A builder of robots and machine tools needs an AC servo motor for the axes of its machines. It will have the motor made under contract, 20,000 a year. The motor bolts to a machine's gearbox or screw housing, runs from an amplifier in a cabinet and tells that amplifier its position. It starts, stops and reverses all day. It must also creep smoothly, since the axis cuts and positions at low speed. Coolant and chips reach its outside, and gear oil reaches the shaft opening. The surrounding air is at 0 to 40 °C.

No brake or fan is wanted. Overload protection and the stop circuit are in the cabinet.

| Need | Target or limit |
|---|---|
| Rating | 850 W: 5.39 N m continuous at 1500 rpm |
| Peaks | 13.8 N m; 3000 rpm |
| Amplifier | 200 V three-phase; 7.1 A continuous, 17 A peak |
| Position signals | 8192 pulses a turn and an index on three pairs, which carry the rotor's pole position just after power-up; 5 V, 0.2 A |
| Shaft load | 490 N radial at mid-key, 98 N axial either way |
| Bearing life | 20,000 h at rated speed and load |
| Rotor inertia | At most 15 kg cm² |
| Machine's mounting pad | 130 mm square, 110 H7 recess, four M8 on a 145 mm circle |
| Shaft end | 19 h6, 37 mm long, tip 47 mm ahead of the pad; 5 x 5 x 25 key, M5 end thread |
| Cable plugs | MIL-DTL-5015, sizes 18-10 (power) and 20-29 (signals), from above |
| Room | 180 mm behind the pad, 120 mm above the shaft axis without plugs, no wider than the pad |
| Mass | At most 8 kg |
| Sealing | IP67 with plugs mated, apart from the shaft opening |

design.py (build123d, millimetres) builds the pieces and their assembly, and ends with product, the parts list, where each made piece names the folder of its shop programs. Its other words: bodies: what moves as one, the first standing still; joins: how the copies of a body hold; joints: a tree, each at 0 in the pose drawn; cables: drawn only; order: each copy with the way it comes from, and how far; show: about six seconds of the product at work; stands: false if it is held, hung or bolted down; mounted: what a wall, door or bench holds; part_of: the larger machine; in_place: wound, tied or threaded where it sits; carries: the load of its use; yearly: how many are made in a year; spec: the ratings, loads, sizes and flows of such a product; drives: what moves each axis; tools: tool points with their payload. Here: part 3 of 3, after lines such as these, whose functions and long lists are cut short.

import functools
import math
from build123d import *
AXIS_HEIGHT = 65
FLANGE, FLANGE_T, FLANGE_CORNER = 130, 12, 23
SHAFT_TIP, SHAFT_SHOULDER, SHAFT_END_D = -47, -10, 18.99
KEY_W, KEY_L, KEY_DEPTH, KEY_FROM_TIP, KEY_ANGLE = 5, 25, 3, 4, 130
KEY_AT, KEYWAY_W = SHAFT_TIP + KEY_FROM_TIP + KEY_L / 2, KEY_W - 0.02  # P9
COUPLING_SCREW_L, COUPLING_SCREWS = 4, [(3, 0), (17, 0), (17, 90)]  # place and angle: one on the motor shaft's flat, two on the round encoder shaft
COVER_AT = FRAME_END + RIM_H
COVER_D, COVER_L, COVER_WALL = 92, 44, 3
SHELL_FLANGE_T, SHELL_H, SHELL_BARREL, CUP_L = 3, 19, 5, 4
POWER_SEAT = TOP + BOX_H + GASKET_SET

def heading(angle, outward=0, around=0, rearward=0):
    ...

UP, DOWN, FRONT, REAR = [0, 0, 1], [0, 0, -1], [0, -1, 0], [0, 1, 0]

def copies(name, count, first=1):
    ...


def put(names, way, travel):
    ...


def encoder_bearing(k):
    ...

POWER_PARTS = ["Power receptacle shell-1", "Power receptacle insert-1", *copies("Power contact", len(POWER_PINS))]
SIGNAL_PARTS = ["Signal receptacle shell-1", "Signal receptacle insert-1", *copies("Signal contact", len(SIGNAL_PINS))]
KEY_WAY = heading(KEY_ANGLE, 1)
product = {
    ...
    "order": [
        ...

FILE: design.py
        {"group": "detector", "steps": [{"put": ["Detector board-1"]}, put("Board header-1", REAR, 4)]},
        {"group": "main board", "steps": [  # soldered and washed before it comes near the disc
            {"put": ["Main board-1"]}, put("Lead socket-1", REAR, 4), put("Header socket-1", FRONT, 5), put("Dust ring-1", REAR, 12), put("Emitter-1", REAR, 8)]},
        {"group": "spindle", "steps": [
            {"put": ["Encoder shaft-1"]}, put(encoder_bearing(2), FRONT, 20), put("Bearing spacer-1", FRONT, 15), put("Encoder wave washer-1", FRONT, 15), put(encoder_bearing(1), FRONT, 13)]},
        {"group": "encoder", "steps": [
            {"put": ["Encoder housing-1"]}, put(copies("Detector pin", 2), REAR, 12), put("@spindle", FRONT, 22), put("@detector", REAR, 10), put(copies("Detector screw", 2), REAR, 12),
            put("Code disc-1", REAR, 7), put("Disc spacer-1", REAR, 6), put("Push-on ring-1", REAR, 5), {"put": ["Adhesive cap-1"], "in_place": "poured"},
            put("@main board", REAR, 12), put(copies("Board screw", 4), REAR, 10)]},
        {"group": "cover", "steps": [  # the receptacle comes with its wires and plug, which pass through the opening
            {"put": ["Encoder cover-1"]}, put("Cover gasket-1", FRONT, 4), put("Signal receptacle gasket-1", UP, 3), put(SIGNAL_PARTS, UP, 12), put(copies("Receptacle screw", 4, 5), UP, 30)]},
        {"group": "box", "steps": [{"put": ["Connector box-1"]}, put("Box O-ring-1", DOWN, 4)]},
        {"put": ["Frame-1"]},
        put("Stator dowel-1", UP, 9), put("@stator", REAR, 80), put("Lead bush-1", UP, 8), put("@rotor", FRONT, 125), put(copies("Shield screw", 4), FRONT, 30),
        put("Coupling-1", REAR, 8), put("Coupling screw-1", KEY_WAY, 8), put("@rear shield", REAR, 38), put(copies("Shield screw", 4, 5), REAR, 30),
        *[put(f"Earth {part}-1", UP, 12) for part in ("tag", "washer", "lock washer", "screw")],
        put("@box", UP, 12), put(copies("Box screw", 4), UP, 28),
        put("Power receptacle gasket-1", UP, 3), put(POWER_PARTS, UP, 12), put(copies("Receptacle screw", 4), UP, 30),
        put("@encoder", REAR, 25), put(copies("Encoder washer", 3), REAR, 16), put(copies("Encoder screw", 3), REAR, 24),
        # Direct current holds the rotor on phase U; the disc is turned to its index, at whatever angle, and locked; the housing's slots trim the last degree
        *[put(f"Coupling screw-{k}", heading(KEY_ANGLE + angle, 1), 55) for k, (_, angle) in enumerate(COUPLING_SCREWS[1:], 2)],
        put("Lead plug-1", UP, 45), put("@cover", REAR, 45), put(copies("Cover screw", 4), REAR, 52),
        put("Shaft seal-1", FRONT, 53), put("Pilot O-ring-1", FRONT, 46), put("Key-1", KEY_WAY, 6), put("Rating plate-1", UP, 5),
    ],
    "show": [
        *[{"move": {"shaft": 90 * k}, "seconds": 0.6} for k in (1, 2, 3)],
        {"move": {"shaft": 1080}, "seconds": 2.2, "steady": True},
        {"move": {"shaft": 0}, "seconds": 2},
    ],
    "spec": {
        "size": [FLANGE, COVER_AT + COVER_L - SHAFT_TIP, AXIS_HEIGHT + POWER_SEAT + SHELL_FLANGE_T + SHELL_H],
        "grams": 6800,
        "volts": 200,
        "watts": 850,
        "ip": 67,  # with both plugs mated, and apart from the shaft's opening
        "mates": [["Front shield-1", "PCD 145"], ["Shaft-1", "M5"]],
        "loads": [{"on": "Shaft-1", "newtons": 490, "way": DOWN, "at": [0, KEY_AT, AXIS_HEIGHT]}, {"on": "Shaft-1", "newtons": 98, "way": REAR, "at": [0, SHAFT_TIP, AXIS_HEIGHT]},
                  {"joint": "shaft", "newton_metres": 13.8}],
    },
}
